Subject: Unloader for the end of our rental SMT lines

Hello,

We rent out complete SMT lines. The units move between customers several times a year and get rough treatment. We need a single-magazine PCB unloader. It takes finished boards from the last machine, puts each into its own slot, and hands over the full magazine. We would take 100 a year.

Boards run to 440 x 330 mm and 2 kg, and down to 50 mm wide. Parts stand up to 40 mm above and 20 mm below. The long edges are free for 7 mm. A board arrives every 10 seconds. Crews change the board width often, and that should take under 3 minutes without tools.

Our magazines measure 460 x 400 x 563 mm. They have 50 slots, 5 mm high and at 10 mm pitch, the first 34 mm above the base, and the fixed slot wall lies 34 mm in from the side. A full one weighs up to 100 kg. It leaves at the back of the line on to trolleys whose decks adjust from 300 to 500 mm.

The board plane is at 900 mm with the front edge fixed, to SMEMA, and we need 30 mm of height adjustment each way. The unloader may take 1250 mm along the line and 1400 mm in depth, and weigh 280 kg. On site there is 220 V single phase, of which 500 W is ours, and air at 4 to 6 bar. What touches a board must not charge it. Nobody reaching in at the back may meet a moving lift (ISO 13855). Our fitters should be able to change worn parts with hand tools.

The works cost should stay under 9,000 euros. A sheet-metal and machine shop will build it. Its lathes take nothing longer than 600 mm, and there is money for one small die but no other tooling.

Regards,
Rental fleet manager

---

## What 100 kg asks of the machine

The full magazine sets the structure. With about 24 kg of platform (estimate), the lift raises 124 × 9.81 = 1216 N.

The 10 s cycle sets the speeds. At 200 mm/s a board runs 567 mm to its waiting place in 2.8 s. The finger rises in 0.2 s, pushes 505 mm at 300 mm/s in 1.7 s, returns in 1.7 s and drops in 0.2 s. That makes 6.7 s before accelerations. The lift indexes 10 mm while the finger drops.

## Fitting it into 1250 mm of line

| Choice | Taken | Alternative, and why it loses |
|---|---|---|
| Magazine exit | To the rear, across the flow | Straight on: the 465 mm exit housing joins the line, 1117 + 465 = 1582 mm |
| Lift guides | Two columns in front of the magazine | Beside it: the left one blocks the boards; four corner columns need two tied screws, which the cost aim rules out |
| Lift screw | Ball screw with motor brake | Self-locking screw at 30 %: 57 W of lifting needs 190 W, 292 W at the motor's terminals; with 267 W for the 24 V supply that passes 500 W |
| Board pusher | Belt-driven finger under the board | Air cylinder with rod: over 1 m long when extended, in a 582 mm conveyor |
| Width setting | Two handwheels | Motors: two more drives against the cost aim |
| Frame | Welded tube, thin walls | Two 10 mm side plates weigh 112 kg against about 60 kg for the whole frame, and take the machine past 280 kg |

The exchange level is 330 mm, as low as the platform can go above its buffers, so it suits the trolleys. The controls fill the space between door and columns.

## Carrying a magazine 262 mm off its columns

While filling, the magazine's middle lies 262 mm behind the columns: 981 N × 0.262 = 257 N m. The handover is worse. The magazine travels 108 mm before it meets the first rear roller, so the lever grows to 370 mm and the moment to 363 N m. The bush blocks are 196 mm apart, so each takes 363 / 0.196 / 2 = 926 N. Blocks of this size hold about 2.7 kN at rest.

The columns are 30 mm thick. With the last slot at the belts, the tilt is M(L² − 3ab)/(3EIL) = 2.1 mrad, or 0.7 mm across a 330 mm board in slots 5 mm high. Columns of 20 mm would bend five times as much, 3.6 mm, and boards would catch.

Columns and screw hang from the 15 mm top plate and float in the bottom one, so the welded frame's height doesn't strain them. Both plates shift 2 mm each way, to plumb the lift.

At 1216 N the 10 mm lead needs 1216 × 0.01 / (2π × 0.9) = 2.2 N m. The 120 W, 5:1 gearmotor gives 3.2 N m, which is 1800 N at 47 mm/s. Two angular-contact bearings at the top carry the weight.

## Getting the magazine out

Two chains slide on acetal strips. At a friction of 0.2 they need 196 N; the 40 W gearmotor gives 6.6 N m / 0.0244 m = 270 N. Beyond the chains a motor roller carries the magazine on to the end of two roller tracks.

A clamp holds the magazine during filling. At 4 bar it pulls with 378 mm² × 0.4 = 151 N, against 70 N from a pusher that has jammed. Two stops with lips keep the magazine from tipping.

## Pushing boards from below, at any width

The finger must let the next board in, so the whole pusher beam rises 35 mm once the board has passed the finger, and drops again. A cylinder of 12 mm bore gives 45 N at 4 bar; the beam and its motor weigh about 23 N. Two guide rods take the push. The low 12 mm rail leaves 25 mm under the board at the beam's bumpers. The stepper needs 40 × 0.1 / 2π = 0.64 N m of its 1.2, and its encoder reports a jam.

Each belt carries 3.75 mm of the board's edge. Its share of a 2 kg board is 3 N of friction, or 0.04 N m, against 0.3 N m from its motor.

Two tied screws move the rear rail and a third centres the pusher. From 330 to 50 mm that is 70 + 35 turns, 105 s at a turn a second.

## Making a hundred a year without tooling

| Pieces | Material | Process and what it asks |
|---|---|---|
| Frame | S235 box tube, 3 mm wall | Sawn, drilled in jigs, welded |
| Covers | DC01, 1.5 and 2 mm | Laser, brake, weld; powder coat |
| Lift plates | S235, 15 mm | Laser; seats milled |
| Columns, shafts, rods | Hardened shaft steel | Sawn; the 908 mm columns pass the lathe's limit, so their ends are ground |
| Carriage, arms, supports, rails, saddle | 6061 plate | Laser; only seats and root edges are milled |
| Nut block, jaw, finger shoe | 6061 | Milled |
| Board guides | 6063 | Extruded: the one die, for a constant section with lip and hollow; conductive conversion coat |
| Idlers, pulleys, posts | 6061 | Turned |
| Spacers, collars | 11SMnPb30 | Turned |
| Gears | C45 | Hobbed, hardened |
| Strips, stops, finger | Acetal | Milled; finger laser-cut |
| Magazine guides, index strip | Stainless 304 | Laser, brake; no coat to scrape off |
| Windows | Polycarbonate | Routed |

Motors, screws, bushes, chains, cylinders and controls are bought, apart from a small interface board made to our drawing.

## Lines to moving parts

Nine cables and tubes reach the platform in an energy chain of 55 mm radius. The pusher is set by hand, so a slack loop between two combs is enough. A light curtain stands behind the lift, and cutting it stops lift and air.

## Order of building and service

The frame is welded and coated. The conveyor is bolted on while the tower is empty. The platform is built on the bench and goes in from the rear; columns and screw are then lowered through it. Rear housing, controls and covers follow. A door, a hinged lid and a cover in the right wall give access.

## Check against the request

| Target | Verdict |
|---|---|
| 1250 x 1400 mm | Met: 1142 x 1272 over feet, screw heads and latch |
| 280 kg | 240 kg estimated; to be weighed |
| 100 kg magazine | Lift force met, 1216 of 1800 N; holding the load missed if the lift's belt breaks; handover to be tested |
| Board every 10 s | 6.7 s before accelerations; to be tested. Missed during a magazine change, when boards wait upstream: the lift alone takes 12 s, down and back up together. Question to the buyer: may the line wait at each change, or will a buffer conveyor stand ahead of the unloader, outside its 1250 mm? |
| 50 slots at 10 mm pitch | Met: they need the platform at 376 to 866 mm, and it reaches 325 to 880 |
| Trolley decks 300 to 500 mm | Height met: the tracks lie at 330, or 300 to 360 with the feet adjusted by 30. Passing the magazine on is missed until the end stops sink |
| 50 to 330 mm wide, under 3 min | Range met; 105 s of turning, to be tested |
| 40 above, 20 below, 7 mm edges | Met on the conveyor: 62, 25 and 5.7 mm. In the magazine, boards with parts that tall need seven pitches each |
| 900 ± 30 mm | Met: the feet give ± 50 |
| 500 W | About 450 W from ratings, 120 / 0.65 for the lift motor and 267 for the 24 V supply; to be measured |
| 4 to 6 bar | Met: both cylinders are sized at 4 |
| No charging | Belts and finger are dissipative; the guides have a conductive conversion coat, as anodising would insulate; to be tested |
| ISO 13855 | The curtain lies 209 mm behind the platform's chains, 201 when they are fully taken up; 200 are needed if curtain, safety relay and brake together stop the lift in 0.1 s. That isn't shown: their times have to be added up and the stop tested, and each millisecond more moves the curtain 2 mm to the rear. Missed if the lift's belt breaks, until the screw has its own brake |
| Worn parts by hand tools | Belts slip off. The left wear strip's 45 mm screws have only 30 mm to the wall, so they must come out through the conveyor's opening with the platform raised; to be tested |
| 9,000 euros | Not costed; served by hand-set width, a single lift screw, laser-cut plate and one die |
| Several moves a year, rough treatment | Not shown: the model has no lifting points and no transport lock for the platform yet. Both must be added, and the shocks on columns and feet worked out |

Weak spots that stay open:

- At handover a full magazine's leading edge hangs about 3.8 mrad × 570 mm = 2 mm below the rollers. The index strip's exchange notch must move up by the whole sag, which has to be worked out with the play in the bushes.
- One M5 set screw on a flat passes up to 8 N m to the chain axle. The gear needs a key, as the lift's pulleys have, or a cross pin.

## A full magazine must neither drop nor be lifted by hand

- Tilting it over the 6 mm end stops takes about 490 N, too much for one person at 100 kg. The stops must sink below the rollers, but only for a docked trolley; what on the trolley pushes them down has to be worked out with the buyer. The apron already ends 4 mm below the rollers, since an edge above them would hold the magazine even with the stops sunk.
- The lift's brake acts through a toothed belt, so a broken belt lets the platform down. The ball screw needs a power-off brake of its own, which also closes if the belt breaks on the move; its torque and trigger are to be worked out.

The model that follows has neither the sinking stops nor this brake yet, and both hold up its release.

design.py (build123d, millimetres) builds the pieces and their assembly, and ends with product, the parts list, where each made piece names the folder of its shop programs. Its other words: bodies: what moves as one, the first standing still; joins: how the copies of a body hold; joints: a tree, each at 0 in the pose drawn; stops: copies that meet at the end of a range; loops: pins that close a linkage; couples: gears, screws, belts and cables; cables: drawn only; order: each copy with the way it comes from, and how far; show: about six seconds of the product at work; carries: the load of its use; yearly: how many are made in a year; spec: the ratings, loads, sizes and flows of such a product; drives: what moves each axis; tools: tool points with their payload; unit: two parts of one bought reducer or screw. Part 1 of 6:

FILE: design.py
"""Single-magazine PCB unloader for boards to 440 x 330 and magazines of 460 x 400 x 563.

X is the board flow, Y runs from the door to the rear. Covers and plates are drawn from the machine's datum
(tower's left wall, door's face, floor), platform pieces from the top of the chains, all others from their own seat.
"""

import itertools
import math
from contextlib import contextmanager
from functools import cache

from build123d import *


X, Y, Z = Vector(1, 0, 0), Vector(0, 1, 0), Vector(0, 0, 1)


def grid(us, vs):
    return [(u, v) for u in us for v in vs]


def about(middle, *offsets):
    return sorted(middle + side * offset for offset in offsets for side in (-1, 1))


def ring(diameter, count, start=0, centre=(0, 0)):
    angles = [math.radians(start + 360 * k / count) for k in range(count)]
    return [(centre[0] + diameter / 2 * math.cos(a), centre[1] + diameter / 2 * math.sin(a)) for a in angles]


def square(pitch, centre=(0, 0)):
    return grid(about(centre[0], pitch / 2), about(centre[1], pitch / 2))


# ---------------------------------------------------------------- sizes: standards
PITCH = {2.5: 0.45, 3: 0.5, 4: 0.7, 5: 0.8, 6: 1, 8: 1.25, 10: 1.5, 16: 2}
CLEAR = {2.5: 2.9, 3: 3.4, 4: 4.5, 5: 5.5, 6: 6.6, 8: 9, 10: 11}
BEARINGS = {"624": (4, 6.9, 13, 5), "6000": (10, 15.1, 26, 8), "6001": (12, 17.1, 28, 8), "6203": (17, 24.4, 40, 12), "7203": (17, 24.4, 40, 12)}  # bore, inner ring, outside, width
PRESS_NUT, RIVET_NUT, RIVET_NUT_LENGTH = 5.4, {4: 6, 5: 7, 6: 9}, {4: 12, 5: 14, 6: 15}  # holes for M4 in sheet, and for M4 to M6 in tube
PRESS, LEAD_IN = 0.012, 0.5  # bearing seats are N7
SHEET, THIN, BEND_R = 2, 1.5, 2
FOLD = SHEET + BEND_R  # from a flange's outer face to the end of its bend

# ---------------------------------------------------------------- sizes: tower and frame
WIDTH, DEPTH, HEIGHT = 535, 1267, 1700
MID = WIDTH / 2
BASE_Z, TUBE, POST, TUBE_WALL, TUBE_R = 97, 40, 25, 3, 4
DECK_Z, TOP_Z = BASE_Z + TUBE, 1045
FRAME_Y, BASE_END, TOWER_END, STEP_Z = 46, 750, 802, 289
WELD_SPARE = 4  # a hole that must meet one in the welded frame is larger by this, for 2 each way
POST_X, FRONT_POST_X = SHEET + POST / 2, SHEET + TUBE / 2
INSIDE, FRONT_INSIDE = SHEET + POST, SHEET + TUBE  # inner faces of the left posts; the front one is wider, and takes a foot's stud
FRONT_POST_Y, MID_POST_Y, REAR_POST_Y = FRAME_Y + TUBE / 2, 270, TOWER_END - TUBE / 2
LIFT_BEAM_Y = 235  # cross tubes under both lift plates
FOOT_INSET, FOOT_D, FOOT_BUSH_D, FOOT_BUSH_Z = TUBE / 2, 85, 25, BASE_Z - 2
FOOT_HEX_Z, FOOT_TOP = (31, 37), 162  # the feet set the board's height by 50 each way
PAN_Z, FRONT_PAN_Y, REAR_PAN_Y = BASE_Z + TUBE_R, (FRAME_Y + TUBE, LIFT_BEAM_Y - TUBE / 2), (LIFT_BEAM_Y + TUBE / 2, BASE_END - TUBE)
FEET = grid((FOOT_INSET, WIDTH - FOOT_INSET), (FRAME_Y + FOOT_INSET, BASE_END - FOOT_INSET))
REAR_FOOT_Y, REAR_FEET_X = 1150, about(MID, 148)
SERVICE_Y, SERVICE_Z, SERVICE_LAP = (320, 720), (230, 960), 24  # opening in the right wall
SERVICE_SCREWS = grid((SERVICE_Y[0] - 12, SERVICE_Y[1] + 12), (260, 595, 930))

# ---------------------------------------------------------------- sizes: door, console, hood
DOOR_DEPTH, DOOR_LIP, DOOR_R, DOOR_TOP = 43, 24, 4, 1044
HINGE_LENGTH, HINGE_LEAF, HINGE_T, HINGE_HOLE, HINGE_PITCH = 60, 29, 4, 16, 36
DOOR_AXIS_Y, DOOR_HINGE_Z = (DOOR_DEPTH + FRAME_Y) / 2, (211, 925)
HINGE_SCREW_Z = [z for middle in DOOR_HINGE_Z for z in about(middle, HINGE_PITCH / 2)]
DOOR_HINGE_SCREWS, POST_HINGE_SCREWS = (grid([y], HINGE_SCREW_Z) for y in about(DOOR_AXIS_Y, HINGE_HOLE))
LATCH_X, LATCH_Z, LATCH_SIZE, LATCH_CUT, LATCH_RISE = 444, 569, (33, 124), (26, 116), 45
CAM_Y, CAM_T, CAM_REACH, KEEPER_T, KEEPER_WIDTH = FRAME_Y + 7, 4, 46, 3, 12
LATCH_DEPTH, STRAP_T, STRAP_SCREWS = 22, 1.5, grid([0], about(LATCH_RISE, 15))
CONSOLE_Z, CONSOLE_FRONT_Z, CONSOLE_TOP, CONSOLE_KNEE, HOOD_Y = 1047, 1163, 1194, 190, 262
CONSOLE_SLOPE = math.degrees(math.atan2(CONSOLE_TOP - CONSOLE_FRONT_Z, CONSOLE_KNEE))
CONSOLE_SCREWS = [(54, 1068), (214, 1068)]
STOP_AT, SCREEN_AT, SCREEN_SIZE, SCREEN_CUT = (100, 110), (372, 105), (145, 92), (133, 81)  # x, and up the slope
STOP_HOLE = 22.5
CUT_PLAY = 0.4  # the openings for latch and screen are larger by this than their bodies, for the cut and the coat
HOOD_END, HOOD_CHAMFER, HOOD_FLANGE = 800, 40, 26
HOOD_WINDOW, HOOD_WINDOW_Z, HOOD_WINDOW_R = (480, 374), 1445, 20
PANE_T, PANE_LAP, PANE_HOLE, PANE_STUD = 4, 18, 6.5, 10  # M4 weld studs behind the sheet hold the panes, whose holes let them expand
HOOD_SCREW_X, HOOD_SCREW_Y, HOOD_COVER_Z = POST_X + 1, (380, 560, 740), (1100, 1375, 1650)
BEACON_AT, BEACON_PCD = (36, 337), 52
ISOLATOR_AT, ISOLATOR_PITCH = (163, 994), 52
ISOLATOR_SQUARE, ISOLATOR_REACH = 5, 20  # the knob's shaft in the switch
REGULATOR_AT, REGULATOR_OUT = (156, 380), 45
REGULATOR_SCREWS = [(y, REGULATOR_AT[1] + 17) for y in about(REGULATOR_AT[0], 18)]
SMEMA_PORT, MAINS_PORT, AIR_PORT = (169, 179, 30), (122, 179, 16), (134, 290, 12)  # y, z, diameter

# ---------------------------------------------------------------- sizes: conveyor housing
TIP_X, CASE_FRONT, CASE_REAR = -582, 210, 803
CASE_BOTTOM, KNEE_X, TIP_Z, CASE_TOP, CASE_REAR_TOP = 648, -378, 797, 1021, 1011
CASE_MID, CASE_SLOPE = TIP_X / 2, (TIP_Z - CASE_BOTTOM) / (KNEE_X - TIP_X)
INLET_Y, INLET_Z, INLET_R = (338, 747), (848, 966), 15
END_SCREW_Y, END_SCREW_Z = (239, 787), (826, 988)
CASE_SCREW_Y, CASE_SCREW_Z = (221, 792), (700, 850, 985)
FRONT_CASE_SCREWS, REAR_CASE_SCREWS = (grid([y], CASE_SCREW_Z) for y in CASE_SCREW_Y)  # the rear ones are driven from the tower, through the post
LID_TOP, LID_BEVEL, LID_NOSE, LID_END = 1042, 40, 1023, -3
LID_ANGLE = math.degrees(math.atan2(LID_TOP - LID_NOSE, LID_BEVEL))
LID_WINDOW, LID_WINDOW_R, LID_MID = (354, 333), 45, (CASE_FRONT + CASE_REAR) / 2
LID_AXIS_Z, LID_HINGE_X, LID_OPEN = CASE_REAR_TOP + 0.5, about(CASE_MID, 180), 100
LID_SCREW_X = [x for middle in LID_HINGE_X for x in about(middle, HINGE_PITCH / 2)]
STRUT_X, STRUT_LENGTH, STRUT_STROKE, STRUT_EYE, LUG_T, LUG_RISE = -60, 315, 100, 10, 3, 28  # gas strut
STRUT_FOOT, STRUT_HEAD = (CASE_REAR - SHEET - LUG_RISE, LID_AXIS_Z - 55), (CASE_REAR + HINGE_T - 250, LID_TOP - THIN - LUG_RISE)
HANDLE_SPAN, HANDLE_HEIGHT, HANDLE_D, HANDLE_R = 100, 36, 8, 12
WHEEL_D, WHEEL_HOLE, WHEEL_HUB_Y = 100, 106, 237
WALL_WINDOW_Y, WALL_WINDOW_Z = (340, 745), (800, 962)  # the rails pass here into the tower
CABLE_SLOT_Y, CABLE_SLOT_Z, CABLE_SLOT = 239, 775, (15, 100)

# ---------------------------------------------------------------- sizes: rear housing
REAR_TOP, REAR_BEVEL, REAR_ROOF_END, REAR_SHOULDER_Z, REAR_CHAMFER = 1050, 20, 979, 420, 27
TRACK_SCREW_Y, TRACK_SLOT, TRACK_Y, TRACK_T, TRACK_WIDTH = (837, 968, 1126, 1238), 22, (812, 1252), 3, 70
EXCHANGE_Z, ROLLER_HEIGHT, APRON_TOP = 330, 25, 326
LEDGE_TOP, LEDGE_LOW = EXCHANGE_Z - ROLLER_HEIGHT, STEP_Z - 16
END_STOP_Z, END_STOP_TOP = EXCHANGE_Z - 14, EXCHANGE_Z + 6  # screws and top of the stops, which must yet be made to sink for a docked trolley: a full magazine is too heavy to tilt over them
ROLLER_SCREW_Y = about(sum(TRACK_Y) / 2, 160)
ROLLER_D, ROLLER_Y, ROLLER_X, ROLLER_STUD = 50, sum(TRACK_SCREW_Y[:2]) / 2, about(MID, 159.5), 12  # motor roller between its brackets
ROLLER_PROUD, ROLLER_RUBBER = 1, 3  # it stands above the tracks, so that the magazine's weight presses on it
ROLLER_Z, ROLLER_POST_D, OUT_EYE = EXCHANGE_Z + ROLLER_PROUD - ROLLER_D / 2, 18, (860, 298)
REAR_SCREW_Z = (400, 640, 890)
# ISO 13855: the beams lie 2000 mm/s x 0.1 s = 200 behind the platform. Kick plate and lintel shut the shaft below and above them
CURTAIN_Y, CURTAIN_Z, CURTAIN_FIELD, CURTAIN_SCREW_Z = 1000, (LEDGE_TOP, 925), (342, 918), (470, 850)
KICK_Y, KICK_Z = CURTAIN_Y + SHEET / 2, (DECK_Z - SHEET - 0.5, EXCHANGE_Z - 4)
LINTEL_Z, LINTEL_LIP, REAR_STOP_AT = CURTAIN_Z[1] + 1, 27, (MID, 985)

# ---------------------------------------------------------------- sizes: board and magazine
BOARD_Z, RAIL_Y, BOARD_LENGTH, BOARD_WIDTH, LEAST_WIDTH = 900, 378, 440, 330, 50  # SMEMA height, fixed front edge
MAGAZINE, SLOT_FIRST, SLOT_PITCH, SLOTS, WALL_DATUM, SLOT_PLAY = (460, 400, 563), 34, 10, 50, 34, 0.5
GUIDE_X = MID - MAGAZINE[0] / 2 - 1  # the clamp presses the magazine to this face
MAGAZINE_Y = RAIL_Y - WALL_DATUM
PLATFORM_Z = BOARD_Z - SLOT_FIRST - 25 * SLOT_PITCH  # slot 26 stands at the belts

# ---------------------------------------------------------------- sizes: lift
LIFT_Y, LIFT_STROKE, OVERTRAVEL, LIFT_LEAD, LIFT_PLATE = 282, 550, 5, 10, 15
COLUMN_D, COLUMN_X, SEAT = 30, about(MID, 130), 6
FOOT_SEAT, END_FLOAT = 11, 2  # columns and screw hang from the head and float in the foot, so the welded frame's height doesn't strain them
COLUMN_Z = (DECK_Z + LIFT_PLATE - FOOT_SEAT + END_FLOAT, TOP_Z + SEAT)
LIFT_PLATE_X, LIFT_PLATE_Y = about(MID, 180), (LIFT_BEAM_Y - TUBE / 2, 333)
LIFT_PLATE_SCREW_X, TONGUE_SCREW_X = about(MID, 60, 160), about(MID, 50)
LIFT_PLATE_HOLE, THICK_WASHER, WASHER_T = 6 + WELD_SPARE, 3, 1.6  # both plates shift under thick washers, to plumb the lift and bring the slots to the rail
HEAD_Z = TOP_Z + LIFT_PLATE
THRUST_D, THRUST_FLANGE_D, THRUST_FLANGE, THRUST_LIP, THRUST_BORE, THRUST_PCD, CAP_T = 48, 84, 6, 4, 34, 68, 5
THRUST_Z, CAP_NIP = HEAD_Z - 2 * BEARINGS["6203"][3], 0.1  # the cap's spigot meets the outer rings before its flange seats
MOTOR_OFFSET, MOTOR_PITCH, MOTOR_PILOT = 18, 73.5, 34  # both geared motors are of the 90 frame
LIFT_MOTOR_Y = LIFT_Y - 125  # belt 400-5M-15
LIFT_PULLEY_D, LIFT_PULLEY_Z = 46.6, HEAD_Z + 18
BUFFER_X, LOW_BUFFER, HIGH_BUFFER = about(MID, 75), 10, 60
CARRIAGE_Y, CARRIAGE_T, CARRIAGE_X = LIFT_Y + 30, 15, about(MID, 202.5)
CARRIAGE_BACK = CARRIAGE_Y + CARRIAGE_T
CARRIAGE_Z = (DECK_Z + LIFT_PLATE + LOW_BUFFER + OVERTRAVEL - EXCHANGE_Z, TOP_Z - HIGH_BUFFER - EXCHANGE_Z - LIFT_STROKE)
BUFFER_Y = CARRIAGE_Y + CARRIAGE_T / 2
BLOCK_LENGTH, BLOCK_PITCH = 72, 58  # SC30UU
BLOCKS = grid(COLUMN_X, (CARRIAGE_Z[0] + BLOCK_LENGTH / 2, CARRIAGE_Z[1] - BLOCK_LENGTH / 2))
BLOCK_SCREWS = [spot for block in BLOCKS for spot in square(BLOCK_PITCH, block)]
NUT_BLOCK, NUT_BLOCK_TOP, BALL_NUT_D, BALL_NUT_PCD = (84, 58, 50), 30, 40, 51  # SFU2510
NUT_BLOCK_SCREWS = grid(about(MID, 32), (NUT_BLOCK_TOP - 40, NUT_BLOCK_TOP - 10))
COUNT_Z, STRIP_TIP_X, STRIP_Y, STRIP_SCREW_Y = 60, 458, 290, 266
STRIP_Z = (EXCHANGE_Z + COUNT_Z - 15, EXCHANGE_Z + COUNT_Z + LIFT_STROKE + 15)
STRIP_SCREW_Z = (STRIP_Z[0] + 25, sum(STRIP_Z) / 2, STRIP_Z[1] - 25)
FORK_SCREWS, FLAG_SCREWS = [(446, z) for z in about(COUNT_Z, 6)], [(73, COUNT_Z), (86, COUNT_Z)]
LIMIT_Z, LIMIT_SCREW_Y = (EXCHANGE_Z + COUNT_Z - 13, EXCHANGE_Z + COUNT_Z + LIFT_STROKE + 3), (266, 280)  # both trip before the buffers
GAP_Y, GAP_Z, GAP_PITCH, GAP_REACH = RAIL_Y + 12, (785, 975), 14, 30  # an upright beam past the rails' end sees a board that bridges the gap
GAP_SCREWS = grid(about(GAP_Y, GAP_PITCH / 2), GAP_Z)
COUNT_CABLE_HOLE = (425, -55)
# The energy chain hangs between the right wall and the platform. Its radius is 11 diameters of the mains cable
ENERGY_X, ENERGY_R, ENERGY_LINKS, ENERGY_PITCH = 519, 55, 24, 20
ENERGY_END, ENERGY_WALL, ENERGY_SCREW_PITCH = (22, 25, 36), 3, 16  # an end bracket
ENERGY_Y = (MID_POST_Y + TUBE / 2, MID_POST_Y + TUBE / 2 + 2 * ENERGY_R + ENERGY_END[1])  # backs of the fixed and the moving bracket
ENERGY_Z = (555, -60)  # their mouths: from the floor, and from the top of the chains
ENERGY_SCREWS = [grid([ENERGY_X], about(z + ENERGY_END[2] / 2, ENERGY_SCREW_PITCH / 2)) for z in ENERGY_Z]
CARRIER_SCREWS = grid((440, 460), [ENERGY_Z[1] + ENERGY_END[2] / 2])

# ---------------------------------------------------------------- sizes: platform, from the top of the chains
ARM_X, ARM_T, ARM_TOP, ARM_END = 70, 15, -6, 746
ARM_SCREW_Z = (-22, -85, -145)
CHAIN_PITCH, CHAIN_HEIGHT, CHAIN_WIDTH, SPROCKET_TEETH, CHAIN_X = 9.525, 8.2, 12, 16, 50  # 06B, 98 links
SPROCKET_R = 24.4
AXLE_D, AXLE_Z, AXLE_Y, AXLE_END = 12, -SPROCKET_R - CHAIN_HEIGHT / 2, (372, 372 + 41 * CHAIN_PITCH), 45
TAKE_UP, TAKE_UP_T, TAKE_UP_HALF, TAKE_UP_SCREWS = (-2, 8), 10, 20, (-50, -28)  # travel of the rear axle, good for 1.7 % of wear; screws from that axle
SPROCKET_SET_X = 62.5
DECK_MID = sum(AXLE_Y) / 2
WEAR_LENGTH, WEAR_BOTTOM, WEAR_SCREWS = 326, -22, [(y, -15) for y in about(DECK_MID, 70, 145)]
GUIDE_LENGTH, GUIDE_TOP, GUIDE_SKIRT, GUIDE_FLARE, JAW_WIDTH = 410, 8, -60, (16, 4), 112
TIE_AT, TIE_D = (665, -62), 20
MODULE, WHEEL_TEETH, PINION_TEETH, GEAR_FACE, GEAR_HUB, BACKLASH = 1.5, 30, 24, 12, (26, 10), 0.15
GEAR_X, MESH_ANGLE, GEAR_CENTRES = 196, 60, MODULE * (WHEEL_TEETH + PINION_TEETH) / 2
PINION_AT = (AXLE_Y[0] + GEAR_CENTRES * math.cos(math.radians(MESH_ANGLE)), AXLE_Z - GEAR_CENTRES * math.sin(math.radians(MESH_ANGLE)))
TRANSFER_X, TRANSFER_SHAFT, BRACKET_T, AXLE_BUSH_D = 226, 12, 4, 14
TRANSFER_MOTOR_AT = (PINION_AT[0], PINION_AT[1] - MOTOR_OFFSET)
BRACKET_SCREWS = [(192, z) for z in about(TRANSFER_MOTOR_AT[1], 25)]
CLAMP_Z, CLAMP_STROKE, CLAMP_RESERVE, CLAMP_PITCH, JAW_X, JAW_T, PAD_T = -32, 15, 5, 28, 504, 8, 3
JAW_ROD_D, JAW_ROD_OFF, JAW_BUSH = 12, 45, (21, 57, 32)  # two rods in LMK12LUU bushes (outside, length, PCD) take the jaw's 8.4 N m
JAW_RODS = grid(about(DECK_MID, JAW_ROD_OFF), [CLAMP_Z])
JAW_BUSH_SCREWS = [spot for centre in JAW_RODS for spot in ring(JAW_BUSH[2], 4, 45, centre)]
MAGAZINE_BASE, HOLD_DOWN, HOLD_PLAY, HOLD_LEAD = 10, 10, 0.5, 2  # the stops' lips reach over the magazine's base, so a jammed board can't tip it
STOP_BLOCK, STOP_PITCH, STOP_X, STOP_Z = (50, 20, MAGAZINE_Y - CARRIAGE_BACK), 28, about(MID, 165), 11
DECK_STOP_X = about(MID, 90)  # the platform's stops stand between the columns, out of the seated sensor's sight
STOP_SCREW_X, DECK_STOP_SCREW_X = ([x for middle in pair for x in about(middle, STOP_PITCH / 2)] for pair in (STOP_X, DECK_STOP_X))
TRANSFER_STROKE = DEPTH - SHEET - STOP_BLOCK[2] - MAGAZINE_Y - MAGAZINE[1]
EYE_PITCH, EYE_RISE, EYE_T = 12, 24, 7  # optical sensors: screw pitch, lens above the screws, thickness
DECK_EYES = [(MAGAZINE_Y + 7, -42), (680, -32)]  # magazine seated (both lenses under its base), magazine entering

# ---------------------------------------------------------------- sizes: conveyor
CROSS_D, CROSS_X, CROSS_Z = 16, (-458, -68), 758
LEAD_Z, LEAD_PITCH, WIDTH_SCREW_X, CENTRE_SCREW_X = 800, 4, (-391, -121), -191  # Tr16 x 4; belt 640-5M-9
LEAD_X = (*WIDTH_SCREW_X, CENTRE_SCREW_X)
SUPPORT_T, SUPPORT_Y, SUPPORT_TIP, SUPPORT_Z = 12, (MID_POST_Y - 6, 768), -495, (660, 865)
SUPPORT_BOLT_Z = (680, 765, 845)
SUPPORT_BOLT_HOLE, SCREW_FLOAT, WIDTH_SPARE = 7, 0.2, 2
LINK_PULLEY_D, LINK_PULLEY_WIDTH, LINK_PULLEY_Y = 30.7, 11, SUPPORT_Y[0] - 1  # outside the support, where the belt slips off
BUSH_D, BUSH_PCD, BUSH_FLANGE, BUSH_LENGTH, LONG_BUSH_LENGTH = 28, 38, 6, 37, 70  # LMK16
LEAD_NUT_D, LEAD_NUT_PITCH = 24, 35
RAIL_X, RAIL_T, RAIL_GAP, RAIL_TOP = (-575, 30), 8, 4.5, BOARD_Z + 0.5  # the plates stand RAIL_GAP outside the board's edges
RAIL_MID = sum(RAIL_X) / 2
FRONT_RAIL_Y, REAR_RAIL_Y = RAIL_Y - RAIL_GAP, RAIL_Y + BOARD_WIDTH + RAIL_GAP
RAIL_POSTS, RAIL_POST_D = [(-470, 842), (-225, 842), (-70, 842)], 20
BELT_T, BELT_WIDTH, BELT_OFF = 1.2, 6, 2.25
IDLER_D, IDLER_RIM, IDLER_WIDTH, IDLER_OFF, SPACER = 18, 20, 8.5, 1, 3
DRIVE_D, DRIVE_AT, NEMA17 = 28, (RAIL_MID, 846), 31
END_IDLER_Z = BOARD_Z - BELT_T - IDLER_D / 2
WRAP = IDLER_D + BELT_T  # from an end idler down to a wrap idler
RAIL_IDLERS = [(x, END_IDLER_Z) for x in (RAIL_X[0] + 10.5, RAIL_X[1] - 10.5)] + [(x, END_IDLER_Z - WRAP) for x in about(DRIVE_AT[0], DRIVE_D / 2 + BELT_T + IDLER_D / 2)]
BED_LENGTH, BED_SECTION, BED_SCREW_X = 560, (8, 10), about(RAIL_MID, 85, 255)
BED_Z = BOARD_Z - BELT_T - BED_SECTION[1] / 2
GUIDE_LEG, GUIDE_LEAD = 4, (6, 3)  # IPC-SMEMA-9851: a lead-in of 3 at under 30 degrees
RAIL_EYES, EYE_STAND = [(-525, 850), (-8, 850)], 8  # they stand off the plate, to look up past belt and bed
RAIL_EYE_SCREWS = [(x, z) for middle, z in RAIL_EYES for x in about(middle, EYE_PITCH / 2)]

# ---------------------------------------------------------------- sizes: pusher, from its middle plane
PUSHER_Y = RAIL_Y + BOARD_WIDTH / 2
PUSHER_REACH = (BOARD_WIDTH - LEAST_WIDTH) / 2
SADDLE_Y, SADDLE_T = -13, 8  # rear face of the saddle
RAISE_X, RAISE_Z, RAISE_STROKE, RAISE_PITCH = -255, 806, 35, 40
RAISE_SCREWS, RAISE_PORT_Z = grid(about(RAISE_X, 11), (748, 782)), (737, 776)
BEAM_ROD_D, BEAM_ROD_X, BEAM_BLOCK_Z = 10, (-416, -149), 756  # two rods guide the beam, and the cylinder only lifts it
BEAM_BLOCK, BEAM_BLOCK_PITCH = (40, 68), (28, 46)  # SC10LUU
BEAM_BLOCK_SCREWS = grid([x for middle in BEAM_ROD_X for x in about(middle, BEAM_BLOCK_PITCH[0] / 2)], about(BEAM_BLOCK_Z, BEAM_BLOCK_PITCH[1] / 2))
BEAM_ROD_Z = (BEAM_BLOCK_Z - BEAM_BLOCK[1] / 2 - RAISE_STROKE, RAISE_Z)
BEAM_SCREW_X = (*about(RAISE_X, RAISE_PITCH / 2), *BEAM_ROD_X)
BEAM_X, BEAM_Z, BEAM_T, BEAM_SUNK = (-570, 28.5), (812, 830), 10, 7  # raised, its bumpers leave the free room under the board
PUSH_AT, PUSH_PULLEY_D, PUSH_LEAD, NEMA23, NEMA23_PILOT = (-335, 745), 31.3, 100, 47.14, 38.1  # 50 teeth of 2 mm
PUSH_IDLER_Z = 819.5  # their rims pass under the rail, and the belt over the lead screws
PUSH_IDLERS = [(-561, PUSH_IDLER_Z), (18, PUSH_IDLER_Z)] + [(x, PUSH_IDLER_Z - WRAP) for x in about(PUSH_AT[0], PUSH_PULLEY_D / 2 + BELT_T + IDLER_D / 2)]
TRACK12_X, TRACK12_PITCH, SLIDER_LENGTH, SLIDER_HEIGHT, SLIDER_PITCH, SLIDER_THREAD = (-530, 20), 25, 45, 13, 20, 3.5  # MGN12H
TRACK12_HOLES = [TRACK12_X[0] + TRACK12_PITCH * (k + 0.5) for k in range(22)]
SLIDER_X, PUSH_STROKE = TRACK12_X[0] + SLIDER_LENGTH / 2, TRACK12_X[1] - TRACK12_X[0] - SLIDER_LENGTH
BUMPER_D, BUMPER_X = 8, (TRACK12_X[0] - 4, TRACK12_X[1] + 4)
BUMPER_HEIGHT, BUMPER_CORE, BUMPER_COLLAR_D, BUMPER_COLLAR = 10, 5, 7, 2  # the slider meets them from the side, so they have a steel core
SHOE_Z, SHOE_T, SHOE_GRIP, GRIP_T, BELT_NIP = BEAM_Z[1] + SLIDER_HEIGHT, 7, (-41, -25), 4, 0.2
SHOE_SIDE = 17.5  # at the least width it passes the rear rail's idler screws by 1.8
SHOE_SCREWS = [(x, 15) for x in about(sum(SHOE_GRIP) / 2, 4)]
FINGER_TIP, FINGER_TOP, FINGER_T, FINGER_SCREW_X = 46, 873, 8, (-28, 0)
DOG_AT = (-33, -9.5)  # a steel screw in the shoe passes 1 above the switches, which lie 6 below the steel rail
PUSH_SWITCH_X, PUSH_SWITCH_Z, PUSH_SWITCH_PITCH = [SLIDER_X + DOG_AT[0] + x for x in (0, PUSH_STROKE)], 818, 14
COLLAR_D, COLLAR_SET = 32, 10
REST_AT, REST_LENGTH = (-105, 745), LEAST_WIDTH / 2 + RAIL_GAP - SADDLE_Y  # the rear rail meets the saddle here
COMB_TEETH, COMB_PITCH, COMB_T, COMB_SPAN = 8, 6.5, 2, 62
SUPPORT_COMB, SADDLE_COMB = (-98, 740), (-205, 712)  # strain relief at both ends of the pusher's cable loop
SUPPORT_COMB_SCREWS, SADDLE_COMB_SCREWS = (grid(about(x, COMB_SPAN / 2), [z]) for x, z in (SUPPORT_COMB, SADDLE_COMB))

# ---------------------------------------------------------------- sizes: controls
PANEL_Y, PANEL_X, PANEL_Z, PANEL_BAR_Z = MID_POST_Y - TUBE / 2 - POST, (56, 479), (180, 715), (215, 695)
PANEL_SCREWS = grid(about(MID, 200), PANEL_BAR_Z)
DIN_Z, DUCT_Z, DUCT_PITCH, DIN_LENGTH, DIN_SCREW_X = (620, 430, 265), (525, 342), 20, 400, about(MID, 150)
DIN_Y = PANEL_Y - SHEET - 7.5  # TS35 x 7.5
CASES = {  # width, height, depth, poles
    "Circuit breaker": (36, 85, 70, 2), "Mains filter": (45, 90, 75, 3), "Contactor": (45, 80, 85, 4), "Power supply": (63, 125, 114, 6),
    "Inverter": (68, 128, 110, 7), "PLC": (150, 90, 75, 20), "Output module": (25, 90, 75, 4), "Safety relay": (22.5, 100, 114, 3), "Relay": (16, 80, 70, 2),
    "Stepper driver": (34, 118, 76, 4), "Terminal strip": (124, 56, 60, 20), "Dump valve": (30, 90, 70, 2), "Valve manifold": (60, 90, 60, 4)}
PCB, PCB_HOLES, PCB_X = (96, 68, 1.6), grid((-43, 43), (-29, 29)), 390
PCB_TERMINAL_Z, PCB_WIRE_Y, EARTH_Z, DOOR_EARTH_X = 27, DIN_Y - 19.5, 260, 100
DOOR_SWITCH_AT, LID_SWITCH_AT, SWITCH_PITCH = (60, 960), (310, 984), 22
DOOR_SWITCH_SCREWS = grid(DOOR_SWITCH_AT[:1], about(DOOR_SWITCH_AT[1], SWITCH_PITCH / 2))
LID_SWITCH_SCREWS = grid(about(LID_SWITCH_AT[0], SWITCH_PITCH / 2), LID_SWITCH_AT[1:])


# ================================================================ features that many pieces share
CUT = Mode.SUBTRACT
UP = (Align.CENTER, Align.CENTER, Align.MIN)


def at(point, way=Z, across=None):
    """A place whose z points along way, and whose x points along across."""
    return Location(Plane(point, x_dir=across or (Y if abs(way.X) > 0.9 else X), z_dir=way))


def on_x(x, spots):
    return [(x, y, z) for y, z in spots]


def on_y(y, spots):
    return [(x, y, z) for x, z in spots]


def on_z(z, spots):
    return [(x, y, z) for x, y in spots]


def side_plane(x):
    """Sketches in (y, z), and extrudes toward +x."""
    return Plane.YZ.offset(x)


def front_plane(y):
    """Sketches in (x, z), and extrudes toward -y."""
    return Plane.XZ.offset(-y)


def outline(corners, r=0, mode=Mode.ADD):
    """A polygon in the open sketch. A corner's third number is its own radius."""
    face = Face(Wire.make_polygon([corner[:2] for corner in corners]))
    for u, v, *own in corners:
        if radius := own[0] if own else r:
            face = face.fillet_2d(radius, [face.vertices().sort_by_distance((u, v, 0))[0]])
    add(face, mode=mode)


def window(us, vs, r, mode=CUT):
    with Locations((sum(us) / 2, sum(vs) / 2)):
        RectangleRounded(abs(us[1] - us[0]), abs(vs[1] - vs[0]), r, mode=mode)


def rounds(spots, d, mode=CUT):
    with Locations(*spots):
        Circle(d / 2, mode=mode)


def slots(spots, length, width, angle=0, mode=CUT):
    with Locations(*spots):
        SlotOverall(length, width, rotation=angle, mode=mode)


def block(xs, ys, zs, mode=Mode.ADD):
    with Locations((sum(xs) / 2, sum(ys) / 2, sum(zs) / 2)):
        Box(*(abs(b - a) for a, b in (xs, ys, zs)), mode=mode)


def boss(points, way, d, length, mode=Mode.ADD):
    with Locations(*(at(point, way) for point in points)):
        Cylinder(d / 2, length, align=UP, mode=mode)


def drill(points, way, d, depth):
    boss(points, way, d, depth, CUT)


def tap(points, way, size, depth):
    """A blind tapped hole: the thread, and the tap drill three pitches deeper, with its point."""
    core, floor = size - PITCH[size], depth + 3 * PITCH[size]
    drill(points, way, size, depth)
    drill(points, way, core, floor)
    with Locations(*(at(Vector(point) + way * floor, way) for point in points)):
        Cone(core / 2, 0, 0.3 * core, align=UP, mode=CUT)


def bore_seat(points, way, d, depth):
    """A bored seat with its lead-in."""
    drill(points, way, d, depth)
    with Locations(*(at(point, way) for point in points)):
        Cone(d / 2 + LEAD_IN, d / 2, LEAD_IN, align=UP, mode=CUT)


def countersink(points, way, size, depth):
    """A through hole for an ISO 10642 head."""
    drill(points, way, CLEAR[size], depth)
    with Locations(*(at(point, way) for point in points)):
        Cone(1.12 * size, 0, 1.12 * size, align=UP, mode=CUT)


def turn(profile, mode=Mode.ADD):
    """Revolves (diameter, z) corners about z."""
    with BuildSketch(Plane.XZ) as half:
        outline([(d / 2, *rest) for d, *rest in profile])
    revolve(half.sketch, Axis.Z, mode=mode)


def sleeve(bore, d, length, edge=0.5, start=0):
    """A ring with all four edges broken."""
    z0, z1, e = start, start + length, 2 * edge
    turn([(bore + e, z0), (d - e, z0), (d, z0 + edge), (d, z1 - edge), (d - e, z1), (bore + e, z1), (bore, z1 - edge), (bore, z0 + edge)])


def folded(path, t, r=BEND_R):
    """The section of a bent sheet in the open sketch: path is one face, and the metal lies to its left."""
    points = [Vector(point) for point in path]
    ways = [(b - a).normalized() for a, b in zip(points, points[1:])]
    face, back = [], []
    for point, before, after in zip(points, [ways[0], *ways], [*ways, ways[-1]]):
        inner = point + Z.cross(before + after) * (t / (1 + before.dot(after)))
        hand = before.cross(after).Z
        radii = (0, 0) if abs(hand) < 1e-9 else (r + t, r) if hand > 0 else (r, r + t)
        face.append((point.X, point.Y, radii[0]))
        back.append((inner.X, inner.Y, radii[1]))
    outline(face + back[::-1])


def flange(a, b, out, up, *legs, t=SHEET):
    """Bends a flange toward up along the outer corner a to b, on the side out of its sheet. Legs end at (out, up)."""
    plane = Plane(a, x_dir=out, z_dir=out.cross(up))
    with BuildSketch(plane) as section:
        folded([(-BEND_R - t - 1, 0), (0, 0), *legs], t)
    run = Vector(b) - Vector(a)
    extrude(section.sketch, amount=run.length, dir=run.normalized())


def belt_line(wheels, offset):
    """The closed line round (u, v, r) wheels, taken anticlockwise. A negative r bears on the belt's back."""
    spots = [(Vector(u, v), r + offset) for u, v, r in wheels]
    normals = [math.atan2((d - c).Y, (d - c).X) - math.acos((r - s) / (d - c).length) for (c, r), (d, s) in zip(spots, spots[1:] + spots[:1])]

    def on(k, angle):
        centre, r = spots[k % len(spots)]
        return centre + Vector(math.cos(angle), math.sin(angle)) * r

    edges = []
    for k, leaves in enumerate(normals):
        comes = normals[k - 1]
        wrap = (leaves - comes) % math.tau - (math.tau if spots[k][1] < 0 else 0)
        edges += [Edge.make_three_point_arc(on(k, comes), on(k, comes + wrap / 2), on(k, leaves)), Edge.make_line(on(k, leaves), on(k + 1, leaves))]
    return Face(Wire(edges))


def band(wheels, t):
    """A belt of thickness t in the open sketch."""
    touching = [(u, v, r if r > 0 else r - t) for u, v, r in wheels]
    add(belt_line(touching, t))
    add(belt_line(touching, 0), mode=CUT)


def tube(w, h, length):
    """Box section along z from 0, w along x."""
    with BuildSketch() as section:
        RectangleRounded(w, h, TUBE_R)
        RectangleRounded(w - 2 * TUBE_WALL, h - 2 * TUBE_WALL, TUBE_R - TUBE_WALL, mode=CUT)
    extrude(section.sketch, amount=length)


def other_hand(piece):
    """The piece for the machine's right side."""
    with BuildPart() as part:
        add(piece)
        mirror(about=side_plane(MID), mode=Mode.REPLACE)
    return part.part


def female(points, way, size, depth, pitch=None):
    """Tapped holes of a bought part."""
    return [{"male": False, "d": size, "pitch": pitch or PITCH[size], "from": list(point), "to": list(Vector(point) + way * depth)} for point in points]


def male(point, way, size, length, pitch=None):
    return [{"male": True, "d": size, "pitch": pitch or PITCH[size], "from": list(point), "to": list(Vector(point) + way * length)}]


CONSOLE_FACE = Plane((0, 0, CONSOLE_FRONT_Z), x_dir=X, z_dir=Z.rotate(Axis.X, CONSOLE_SLOPE))
LID_BEVEL_FACE = Plane((CASE_MID, CASE_FRONT + LID_BEVEL / 2, (LID_NOSE + LID_TOP) / 2), x_dir=X, z_dir=Z.rotate(Axis.X, LID_ANGLE))


# ================================================================ frame: welded box tube, each drawn along its own z
def make_base_side():
    with BuildPart() as part:
        tube(TUBE, TUBE, BASE_END - FRAME_Y)
        drill([(0, -TUBE / 2, z) for z in (FOOT_INSET, BASE_END - FRAME_Y - FOOT_INSET)], Y, FOOT_BUSH_D, TUBE)
    return part.part


def cross_tube(start, nut_x=()):
    """Runs from x = start to the same place on the right; M6 rivet nuts in its top wall."""
    with BuildPart() as part:
        tube(TUBE, TUBE, WIDTH - 2 * start)
        if nut_x:
            drill([(0, TUBE / 2, x - start) for x in nut_x], -Y, RIVET_NUT[6], TUBE_WALL)
    return part.part


def make_base_cross():
    return cross_tube(TUBE)


def make_base_lift_beam():
    return cross_tube(TUBE, LIFT_PLATE_SCREW_X)


def make_top_lift_beam():
    return cross_tube(INSIDE, LIFT_PLATE_SCREW_X)


def make_top_cross():
    return cross_tube(SHEET, TONGUE_SCREW_X)


def make_top_tie():
    return cross_tube(INSIDE)


def make_sill():
    """A foot's stud passes through it."""
    start = MID_POST_Y + TUBE / 2
    with BuildPart() as part:
        tube(TUBE, TUBE, TOWER_END - start)
        drill([(0, -TUBE / 2, BASE_END - FOOT_INSET - start)], Y, 22, TUBE)
    return part.part


def post(y, foot, left=(), right=(), back=(), width=POST):
    """An upright at y from the height foot. Holes are (y, z, d) in its left and right wall, and (x from its middle, z, d) in its back."""
    with BuildPart() as part:
        tube(width, TUBE, TOP_Z - width - foot)
        for side, holes in ((-1, left), (1, right)):
            for hole_y, z, d in holes:
                drill([(side * width / 2, hole_y - y, z - foot)], X * -side, d, TUBE_WALL)
        for x, z, d in back:
            drill([(x, TUBE / 2, z - foot)], -Y, d, TUBE_WALL)
    return part.part


def make_front_post_left():
    return post(FRONT_POST_Y, DECK_Z, left=[(y, z, RIVET_NUT[4]) for y, z in POST_HINGE_SCREWS], width=TUBE)


def make_front_post_right():
    return post(FRONT_POST_Y, DECK_Z, left=[(y, z, RIVET_NUT[4]) for y, z in DOOR_SWITCH_SCREWS], width=TUBE)


def make_mid_post_left():
    return post(MID_POST_Y, DECK_Z, left=[(MID_POST_Y, z, SUPPORT_BOLT_HOLE) for z in SUPPORT_BOLT_Z],
                right=[(MID_POST_Y, z, 12) for z in SUPPORT_BOLT_Z] + [(y, z, 3) for y, z in grid(LIMIT_SCREW_Y, LIMIT_Z)])


def make_mid_post_right():
    return post(MID_POST_Y, DECK_Z, left=[(STRIP_SCREW_Y, z, RIVET_NUT[4]) for z in STRIP_SCREW_Z], back=[(x - WIDTH + POST_X, z, 3) for x, z in ENERGY_SCREWS[0]])


def make_rear_post_left():
    bolt_y = SUPPORT_Y[1] + SUPPORT_T / 2
    return post(REAR_POST_Y, DECK_Z + TUBE, left=[(bolt_y, z, SUPPORT_BOLT_HOLE) for z in SUPPORT_BOLT_Z] + [(y, z, CLEAR[4]) for y, z in REAR_CASE_SCREWS],
                right=[(bolt_y, z, 12) for z in SUPPORT_BOLT_Z] + [(y, z, 9) for y, z in REAR_CASE_SCREWS], back=[(0, z, RIVET_NUT[6]) for z in REAR_SCREW_Z])


def make_rear_post_right():
    return post(REAR_POST_Y, DECK_Z + TUBE, back=[(0, z, RIVET_NUT[6]) for z in REAR_SCREW_Z])


def make_top_rail():
    with BuildPart() as part:
        tube(POST, POST, TOWER_END - FRAME_Y - TUBE)
        drill([(0, -POST / 2, y - FRAME_Y - TUBE) for y in HOOD_SCREW_Y], Y, RIVET_NUT[5], TUBE_WALL)
    return part.part


def make_panel_bar():
    with BuildPart() as part:
        tube(POST, POST, WIDTH - 2 * INSIDE + 30)
        drill([(-POST / 2, 0, x - INSIDE + 15) for x, _ in PANEL_SCREWS[::2]], X, RIVET_NUT[5], TUBE_WALL)
    return part.part


def make_rear_cross():
    with BuildPart() as part:
        tube(TUBE, TUBE, WIDTH - 2 * SHEET)
        drill([(0, -TUBE / 2, x - SHEET) for x in REAR_FEET_X], Y, FOOT_BUSH_D, TUBE)
    return part.part


def foot_bush(length):
    """M16 at its lower end; the weld lies at the top, clear of the thread."""
    d = FOOT_BUSH_D - 0.2
    with BuildPart() as part:
        turn([(16, 0), (d - 1, 0), (d, 0.5), (d, length - 0.5), (d - 1, length), (17, length), (17, 22), (16, 21.7)])
    return part.part


def make_foot_bush():
    return foot_bush(DECK_Z - FOOT_BUSH_Z)


def make_long_foot_bush():
    return foot_bush(DECK_Z + TUBE - FOOT_BUSH_Z)


WALL_OUTLINE = [(FRAME_Y, DECK_Z), (BASE_END, DECK_Z), (BASE_END, STEP_Z), (TOWER_END, STEP_Z), (TOWER_END, TOP_Z), (FRAME_Y, TOP_Z)]
WALL_PRESS_NUTS = FRONT_CASE_SCREWS + REGULATOR_SCREWS + LID_SWITCH_SCREWS


def make_left_wall():
    with BuildPart() as part:
        with BuildSketch(side_plane(0)):
            outline(WALL_OUTLINE)
            window(WALL_WINDOW_Y, WALL_WINDOW_Z, 10)
            slots([(CABLE_SLOT_Y, CABLE_SLOT_Z)], CABLE_SLOT[1], CABLE_SLOT[0], 90)
            for y, z, d in (SMEMA_PORT, MAINS_PORT):
                rounds([(y, z)], d + 0.4)
            rounds([AIR_PORT[:2], ISOLATOR_AT], AIR_PORT[2])
            rounds(grid([y + SUPPORT_T / 2 for y in SUPPORT_Y], SUPPORT_BOLT_Z), 6 + WELD_SPARE)
            rounds(REAR_CASE_SCREWS, 4 + WELD_SPARE)
            rounds(grid(about(ISOLATOR_AT[0], ISOLATOR_PITCH / 2), ISOLATOR_AT[1:]), CLEAR[4])
            rounds(GAP_SCREWS, CLEAR[3])
            rounds(POST_HINGE_SCREWS, RIVET_NUT[4] + WELD_SPARE)  # these rivet nuts grip the post alone
            rounds(WALL_PRESS_NUTS, PRESS_NUT)
        extrude(amount=SHEET)
    return part.part


def make_right_wall():
    with BuildPart() as part:
        with BuildSketch(side_plane(WIDTH - SHEET)):
            outline(WALL_OUTLINE)
            window(SERVICE_Y, SERVICE_Z, 20)
            rounds(SERVICE_SCREWS, PRESS_NUT)
        extrude(amount=SHEET)
    return part.part


def floor_pan(ys):
    """Shuts the base between its tubes."""
    with BuildPart() as part:
        with BuildSketch(Plane.XY.offset(PAN_Z)):
            window((TUBE, WIDTH - TUBE), ys, 2, Mode.ADD)
        extrude(amount=THIN)
    return part.part


def make_front_pan():
    return floor_pan(FRONT_PAN_Y)


def make_rear_pan():
    return floor_pan(REAR_PAN_Y)


def make_service_cover():
    with BuildPart() as part:
        with BuildSketch(side_plane(WIDTH)):
            window((SERVICE_Y[0] - SERVICE_LAP, SERVICE_Y[1] + SERVICE_LAP), (SERVICE_Z[0] - SERVICE_LAP, SERVICE_Z[1] + SERVICE_LAP), 10, Mode.ADD)
            rounds(SERVICE_SCREWS, CLEAR[4])
            slots(grid(about(sum(SERVICE_Y) / 2, 50), range(800, 901, 20)), 80, 6)  # vents
        extrude(amount=THIN)
    return part.part


def make_console_tab():
    with BuildPart() as part:
        with BuildSketch(side_plane(0)):
            outline([(FRAME_Y, TOP_Z), (FRAME_Y + TUBE, TOP_Z), (FRAME_Y + TUBE + 4, TOP_Z - 0.5), (226, TOP_Z - 0.5), (226, 1082, 4), (FRAME_Y, 1082, 4)])
            rounds(CONSOLE_SCREWS, PRESS_NUT)
        extrude(amount=SHEET)
    return part.part


def make_latch_keeper():
    """The cam bears on y = 0, and comes up over the ramp at its lower end."""
    with BuildPart() as part:
        with BuildSketch(side_plane(-KEEPER_WIDTH)):
            folded([(-5, -36), (0, -16), (0, 20)], KEEPER_T, KEEPER_T)
        extrude(amount=KEEPER_WIDTH)
    return part.part


# ================================================================ door, console and hood
def make_door():
    with BuildPart() as part:
        with BuildSketch(Plane.XY.offset(BASE_Z)):
            folded([(DOOR_LIP, DOOR_DEPTH), (0, DOOR_DEPTH), (0, 0), (WIDTH, 0), (WIDTH, DOOR_DEPTH), (WIDTH - DOOR_LIP, DOOR_DEPTH)], SHEET, DOOR_R)
        extrude(amount=DOOR_TOP - BASE_Z)
        with BuildSketch(front_plane(SHEET)):
            slots([(LATCH_X, LATCH_Z)], LATCH_CUT[1] + CUT_PLAY, LATCH_CUT[0] + CUT_PLAY, 90, Mode.ADD)
        extrude(amount=SHEET, mode=CUT)
        drill(on_x(0, DOOR_HINGE_SCREWS), X, PRESS_NUT, SHEET)
    return part.part


def make_door_cap():
    with BuildPart() as part:
        with BuildSketch():
            RectangleRounded(WIDTH - 2 * SHEET, DOOR_DEPTH - 2 * SHEET, DOOR_R)
        extrude(amount=SHEET)
    return part.part


def make_latch_cam():
    with BuildPart() as part:
        with BuildSketch():
            window((-12, CAM_REACH), (-12, 12), 4, Mode.ADD)
            Rectangle(8.2, 8.2, mode=CUT)
        extrude(amount=CAM_T)
    return part.part


CONSOLE_LINE = [(HOOD_Y - 0.5, CONSOLE_TOP), (CONSOLE_KNEE, CONSOLE_TOP), (0, CONSOLE_FRONT_Z), (0, CONSOLE_Z)]
HOOD_LINE = [(HOOD_END, HEIGHT), (HOOD_Y + HOOD_CHAMFER, HEIGHT), (HOOD_Y, HEIGHT - HOOD_CHAMFER), (HOOD_Y, CONSOLE_TOP - 12)]
LID_LINE = [(CASE_REAR, LID_AXIS_Z + 0.5), (CASE_REAR, LID_TOP), (CASE_FRONT + LID_BEVEL, LID_TOP), (CASE_FRONT, LID_NOSE)]
CREST = BEND_R + THIN  # cheeks follow the outside of the bends


def make_console():
    with BuildPart() as part:
        with BuildSketch(side_plane(SHEET)):
            folded(CONSOLE_LINE, THIN)
        extrude(amount=WIDTH - 2 * SHEET)
        with BuildSketch(CONSOLE_FACE):
            rounds([STOP_AT], STOP_HOLE, Mode.ADD)
            with Locations(SCREEN_AT):
                RectangleRounded(SCREEN_CUT[0] + CUT_PLAY, SCREEN_CUT[1] + CUT_PLAY, 1)
        extrude(amount=-THIN, mode=CUT)
    return part.part


def make_console_cheek():
    rear, knee, nose, foot = CONSOLE_LINE
    with BuildPart() as part:
        with BuildSketch(side_plane(0)):
            outline([rear, knee, (*nose, CREST), foot, (rear[0], CONSOLE_Z)])
            rounds(CONSOLE_SCREWS, CLEAR[4])
        extrude(amount=SHEET)
    return part.part


def make_hood():
    with BuildPart() as part:
        with BuildSketch(side_plane(SHEET)):
            folded(HOOD_LINE, THIN)
        extrude(amount=WIDTH - 2 * SHEET)
        with BuildSketch(front_plane(HOOD_Y + THIN)):
            with Locations((MID, HOOD_WINDOW_Z)):
                RectangleRounded(*HOOD_WINDOW, HOOD_WINDOW_R)
        extrude(amount=THIN, mode=CUT)
        drill(on_z(HEIGHT, [BEACON_AT]), -Z, 14, THIN)
        drill(on_z(HEIGHT, ring(BEACON_PCD, 3, 90, BEACON_AT)), -Z, CLEAR[4], THIN)
    return part.part


def make_hood_side_left():
    _, crown, brow, _ = HOOD_LINE
    with BuildPart() as part:
        with BuildSketch(side_plane(0)):
            outline([(HOOD_Y, TOP_Z + FOLD), (HOOD_END - FOLD, TOP_Z + FOLD), (HOOD_END - FOLD, HEIGHT), (*crown, CREST), (*brow, CREST)])
        extrude(amount=SHEET)
        flange((0, HOOD_Y, TOP_Z), (0, HOOD_END - FOLD - 2, TOP_Z), -Z, X, (0, HOOD_FLANGE))
        flange((0, HOOD_END, TOP_Z + FOLD + 2), (0, HOOD_END, HEIGHT - 2), Y, X, (0, HOOD_FLANGE))
        drill(on_z(TOP_Z, grid([POST_X], HOOD_SCREW_Y)), Z, CLEAR[5], SHEET)
        drill(on_y(HOOD_END, grid([HOOD_SCREW_X], HOOD_COVER_Z)), -Y, PRESS_NUT, SHEET)
    return part.part


def make_hood_side_right():
    return other_hand(make_hood_side_left())


def make_hood_cover():
    with BuildPart() as part:
        with BuildSketch(front_plane(HOOD_END + THIN)):
            window((FOLD, WIDTH - FOLD), (REAR_TOP + 1, HEIGHT), 2, Mode.ADD)
            rounds(grid((HOOD_SCREW_X, WIDTH - HOOD_SCREW_X), HOOD_COVER_Z), CLEAR[4])
        extrude(amount=THIN)
    return part.part


def pane_studs(size):
    """Four along each long edge."""
    reach = size[0] / 2 - 50
    return grid(about(0, reach, reach / 3), about(0, (size[1] + PANE_LAP) / 2))

def pane(size, r):
    """Its rebate takes the sheet, so that the pane lies flush outside; z = 0 is the sheet's inner face."""
    with BuildPart() as part:
        with BuildSketch():
            RectangleRounded(size[0] + 2 * PANE_LAP, size[1] + 2 * PANE_LAP, r + PANE_LAP)
            rounds(pane_studs(size), PANE_HOLE)
        extrude(amount=THIN - PANE_T)
        with BuildSketch():
            RectangleRounded(size[0] - 1, size[1] - 1, r - 0.5)
        extrude(amount=THIN)
    return part.part


def make_hood_pane():
    return pane(HOOD_WINDOW, HOOD_WINDOW_R)


def make_lid_pane():
    return pane(LID_WINDOW, LID_WINDOW_R)


# ================================================================ conveyor housing
def underside(x):
    return CASE_BOTTOM + (KNEE_X - x) * CASE_SLOPE


def case_side(y, inward, top, end_leg, root_leg, side):
    """A side of the housing, with a flange for the end plate and one for the tower's wall."""
    tip = TIP_X + SHEET
    with BuildPart() as part:
        with BuildSketch(front_plane(y)):
            outline([(tip + FOLD, underside(tip + FOLD)), (KNEE_X, CASE_BOTTOM, FOLD), (-FOLD, CASE_BOTTOM), (-FOLD, top), (tip + FOLD, top)])
        extrude(amount=SHEET, dir=inward)
        flange((tip, y, TIP_Z + 3), (tip, y, top - 2), -X, inward, (0, end_leg))
        flange((0, y, CASE_BOTTOM + 3), (0, y, top - 2), X, inward, (0, root_leg))
        drill(on_x(tip, grid([END_SCREW_Y[side]], END_SCREW_Z)), X, PRESS_NUT, SHEET)
        drill(on_x(0, grid([CASE_SCREW_Y[side]], CASE_SCREW_Z)), -X, (CLEAR[4], PRESS_NUT)[side], SHEET)
    return part.part


def make_case_front():
    with BuildPart() as part:
        add(case_side(CASE_FRONT, Y, CASE_TOP - FOLD, 40, 19, 0))
        flange((TIP_X + SHEET + FOLD + 2, CASE_FRONT, CASE_TOP), (-FOLD - 2, CASE_FRONT, CASE_TOP), Z, Y, (0, 16))
        drill(on_y(CASE_FRONT, grid((WIDTH_SCREW_X[0], CENTRE_SCREW_X), [LEAD_Z])), Y, WHEEL_HOLE, SHEET)
        drill(on_y(CASE_FRONT, grid(CROSS_X, [CROSS_Z])), Y, 9, SHEET)
    return part.part


def make_case_rear():
    with BuildPart() as part:
        add(case_side(CASE_REAR, -Y, CASE_REAR_TOP, 27, 19, 1))
        drill(on_y(CASE_REAR, grid(LID_SCREW_X, [LID_AXIS_Z - HINGE_HOLE])), -Y, PRESS_NUT, SHEET)
    return part.part


def make_case_bottom():
    tip = TIP_X + SHEET
    with BuildPart() as part:
        with BuildSketch(front_plane(CASE_REAR - SHEET)):
            folded([(tip, underside(tip)), (KNEE_X, CASE_BOTTOM), (0, CASE_BOTTOM)], SHEET)
        extrude(amount=CASE_REAR - CASE_FRONT - 2 * SHEET)
    return part.part


def make_end_plate():
    with BuildPart() as part:
        with BuildSketch(side_plane(TIP_X)):
            window((CASE_FRONT, CASE_REAR), (TIP_Z, CASE_TOP), 1, Mode.ADD)
            window(INLET_Y, INLET_Z, INLET_R)
            rounds(grid(END_SCREW_Y, END_SCREW_Z), CLEAR[4])
        extrude(amount=SHEET)
    return part.part


def make_lid():
    with BuildPart() as part:
        with BuildSketch(side_plane(TIP_X + SHEET)):
            folded(LID_LINE, THIN)
        extrude(amount=LID_END - TIP_X - 2 * SHEET)
        with BuildSketch(Plane.XY.offset(LID_TOP)):
            with Locations((CASE_MID, LID_MID)):
                RectangleRounded(*LID_WINDOW, LID_WINDOW_R)
        extrude(amount=-THIN, mode=CUT)
        with BuildSketch(LID_BEVEL_FACE):
            rounds(grid(about(0, HANDLE_SPAN / 2), [0]), CLEAR[4], Mode.ADD)
        extrude(amount=-THIN, mode=CUT)
        drill(on_y(CASE_REAR, grid(LID_SCREW_X, [LID_AXIS_Z + HINGE_HOLE])), -Y, CLEAR[4], THIN)
    return part.part


def make_lid_cheek():
    _, heel, brow, nose = LID_LINE
    with BuildPart() as part:
        with BuildSketch(side_plane(0)):
            outline([(CASE_REAR, CASE_TOP), (*heel, CREST), brow, nose, (CASE_FRONT, CASE_TOP)])
        extrude(amount=SHEET)
    return part.part


def make_strut_lug():
    """The pin's hole lies on z, the welded foot at x = LUG_RISE."""
    with BuildPart() as part:
        with BuildSketch():
            outline([(LUG_RISE, -25), (LUG_RISE, 25), (-10, 8, 6), (-10, -8, 6)])
            rounds([(0, 0)], 6.2)
        extrude(amount=LUG_T)
    return part.part


def make_lid_handle():
    half, top = HANDLE_SPAN / 2, HANDLE_HEIGHT - HANDLE_D / 2
    with BuildPart() as part:
        with BuildLine(Plane.XZ):
            FilletPolyline((-half, 0), (-half, top), (half, top), (half, 0), radius=HANDLE_R)
        with BuildSketch():
            rounds([(-half, 0)], HANDLE_D, Mode.ADD)
        sweep()
        tap([(-half, 0, 0), (half, 0, 0)], Z, 4, 9)
    return part.part


# ================================================================ rear housing
def make_rear_side_left():
    """Side and half of the roof; the halves are welded on the middle line."""
    eaves = REAR_TOP - REAR_BEVEL
    front, top = TOWER_END + FOLD, eaves - FOLD
    high, low = Vector(0, REAR_ROOF_END, top), Vector(0, DEPTH, REAR_SHOULDER_Z)
    down = (low - high).normalized()
    out = X.cross(down)
    with BuildPart() as part:
        with BuildSketch(side_plane(0)):
            outline([(BASE_END + 1, DECK_Z), (DEPTH - REAR_CHAMFER, DECK_Z), (DEPTH, DECK_Z + REAR_CHAMFER), (DEPTH, REAR_SHOULDER_Z), (REAR_ROOF_END, top),
                     (front, top), (front, STEP_Z - 1), (BASE_END + 1, STEP_Z - 1)])
            slots(grid(TRACK_SCREW_Y, [STEP_Z]), TRACK_SLOT, CLEAR[5])
            rounds(grid([CURTAIN_Y], CURTAIN_SCREW_Z), CLEAR[4])
        extrude(amount=SHEET)
        flange((0, front, eaves), (0, REAR_ROOF_END, eaves), Z, X, (REAR_BEVEL, REAR_BEVEL), (REAR_BEVEL, MID))
        flange((0, TOWER_END, EXCHANGE_Z), (0, TOWER_END, top - 30), -Y, X, (0, POST))
        flange(high + down * 50 + out * FOLD, low - down * 20 + out * FOLD, out, X, (0, 20))  # stiffens the sloping edge
        drill(on_y(TOWER_END, grid([POST_X], REAR_SCREW_Z)), Y, CLEAR[6], SHEET)
    return part.part


def make_rear_side_right():
    return other_hand(make_rear_side_left())


def make_apron():
    with BuildPart() as part:
        with BuildSketch(side_plane(SHEET)):
            folded([(REAR_FOOT_Y + TUBE, DECK_Z), (DEPTH - REAR_CHAMFER, DECK_Z), (DEPTH, DECK_Z + REAR_CHAMFER), (DEPTH, APRON_TOP)], SHEET)
        extrude(amount=WIDTH - 2 * SHEET)
        drill(on_y(DEPTH, grid(STOP_SCREW_X, [END_STOP_Z])), -Y, CLEAR[4], SHEET)
    return part.part


def make_kick_plate():
    """Shuts the lift's shaft up to the light curtain; its shoulders prop the ledges."""
    low, top = KICK_Z
    heel, toe, shoulder = SHEET + 2 * TRACK_T + 1, SHEET + TRACK_WIDTH + 2, LEDGE_TOP - TRACK_T
    notch = [(0, LEDGE_LOW - 1), (heel, LEDGE_LOW - 1), (heel, shoulder), (toe, shoulder), (toe, top), (0, top)]
    with BuildPart() as part:
        with BuildSketch(side_plane(SHEET)):
            folded([(BASE_END + 1, low), (KICK_Y, low), (KICK_Y, top)], SHEET)
        extrude(amount=WIDTH - 2 * SHEET)
        with BuildSketch(front_plane(KICK_Y)):
            outline(notch)
            outline([(WIDTH - x, z) for x, z in notch[::-1]])
        extrude(amount=SHEET, mode=CUT)
    return part.part
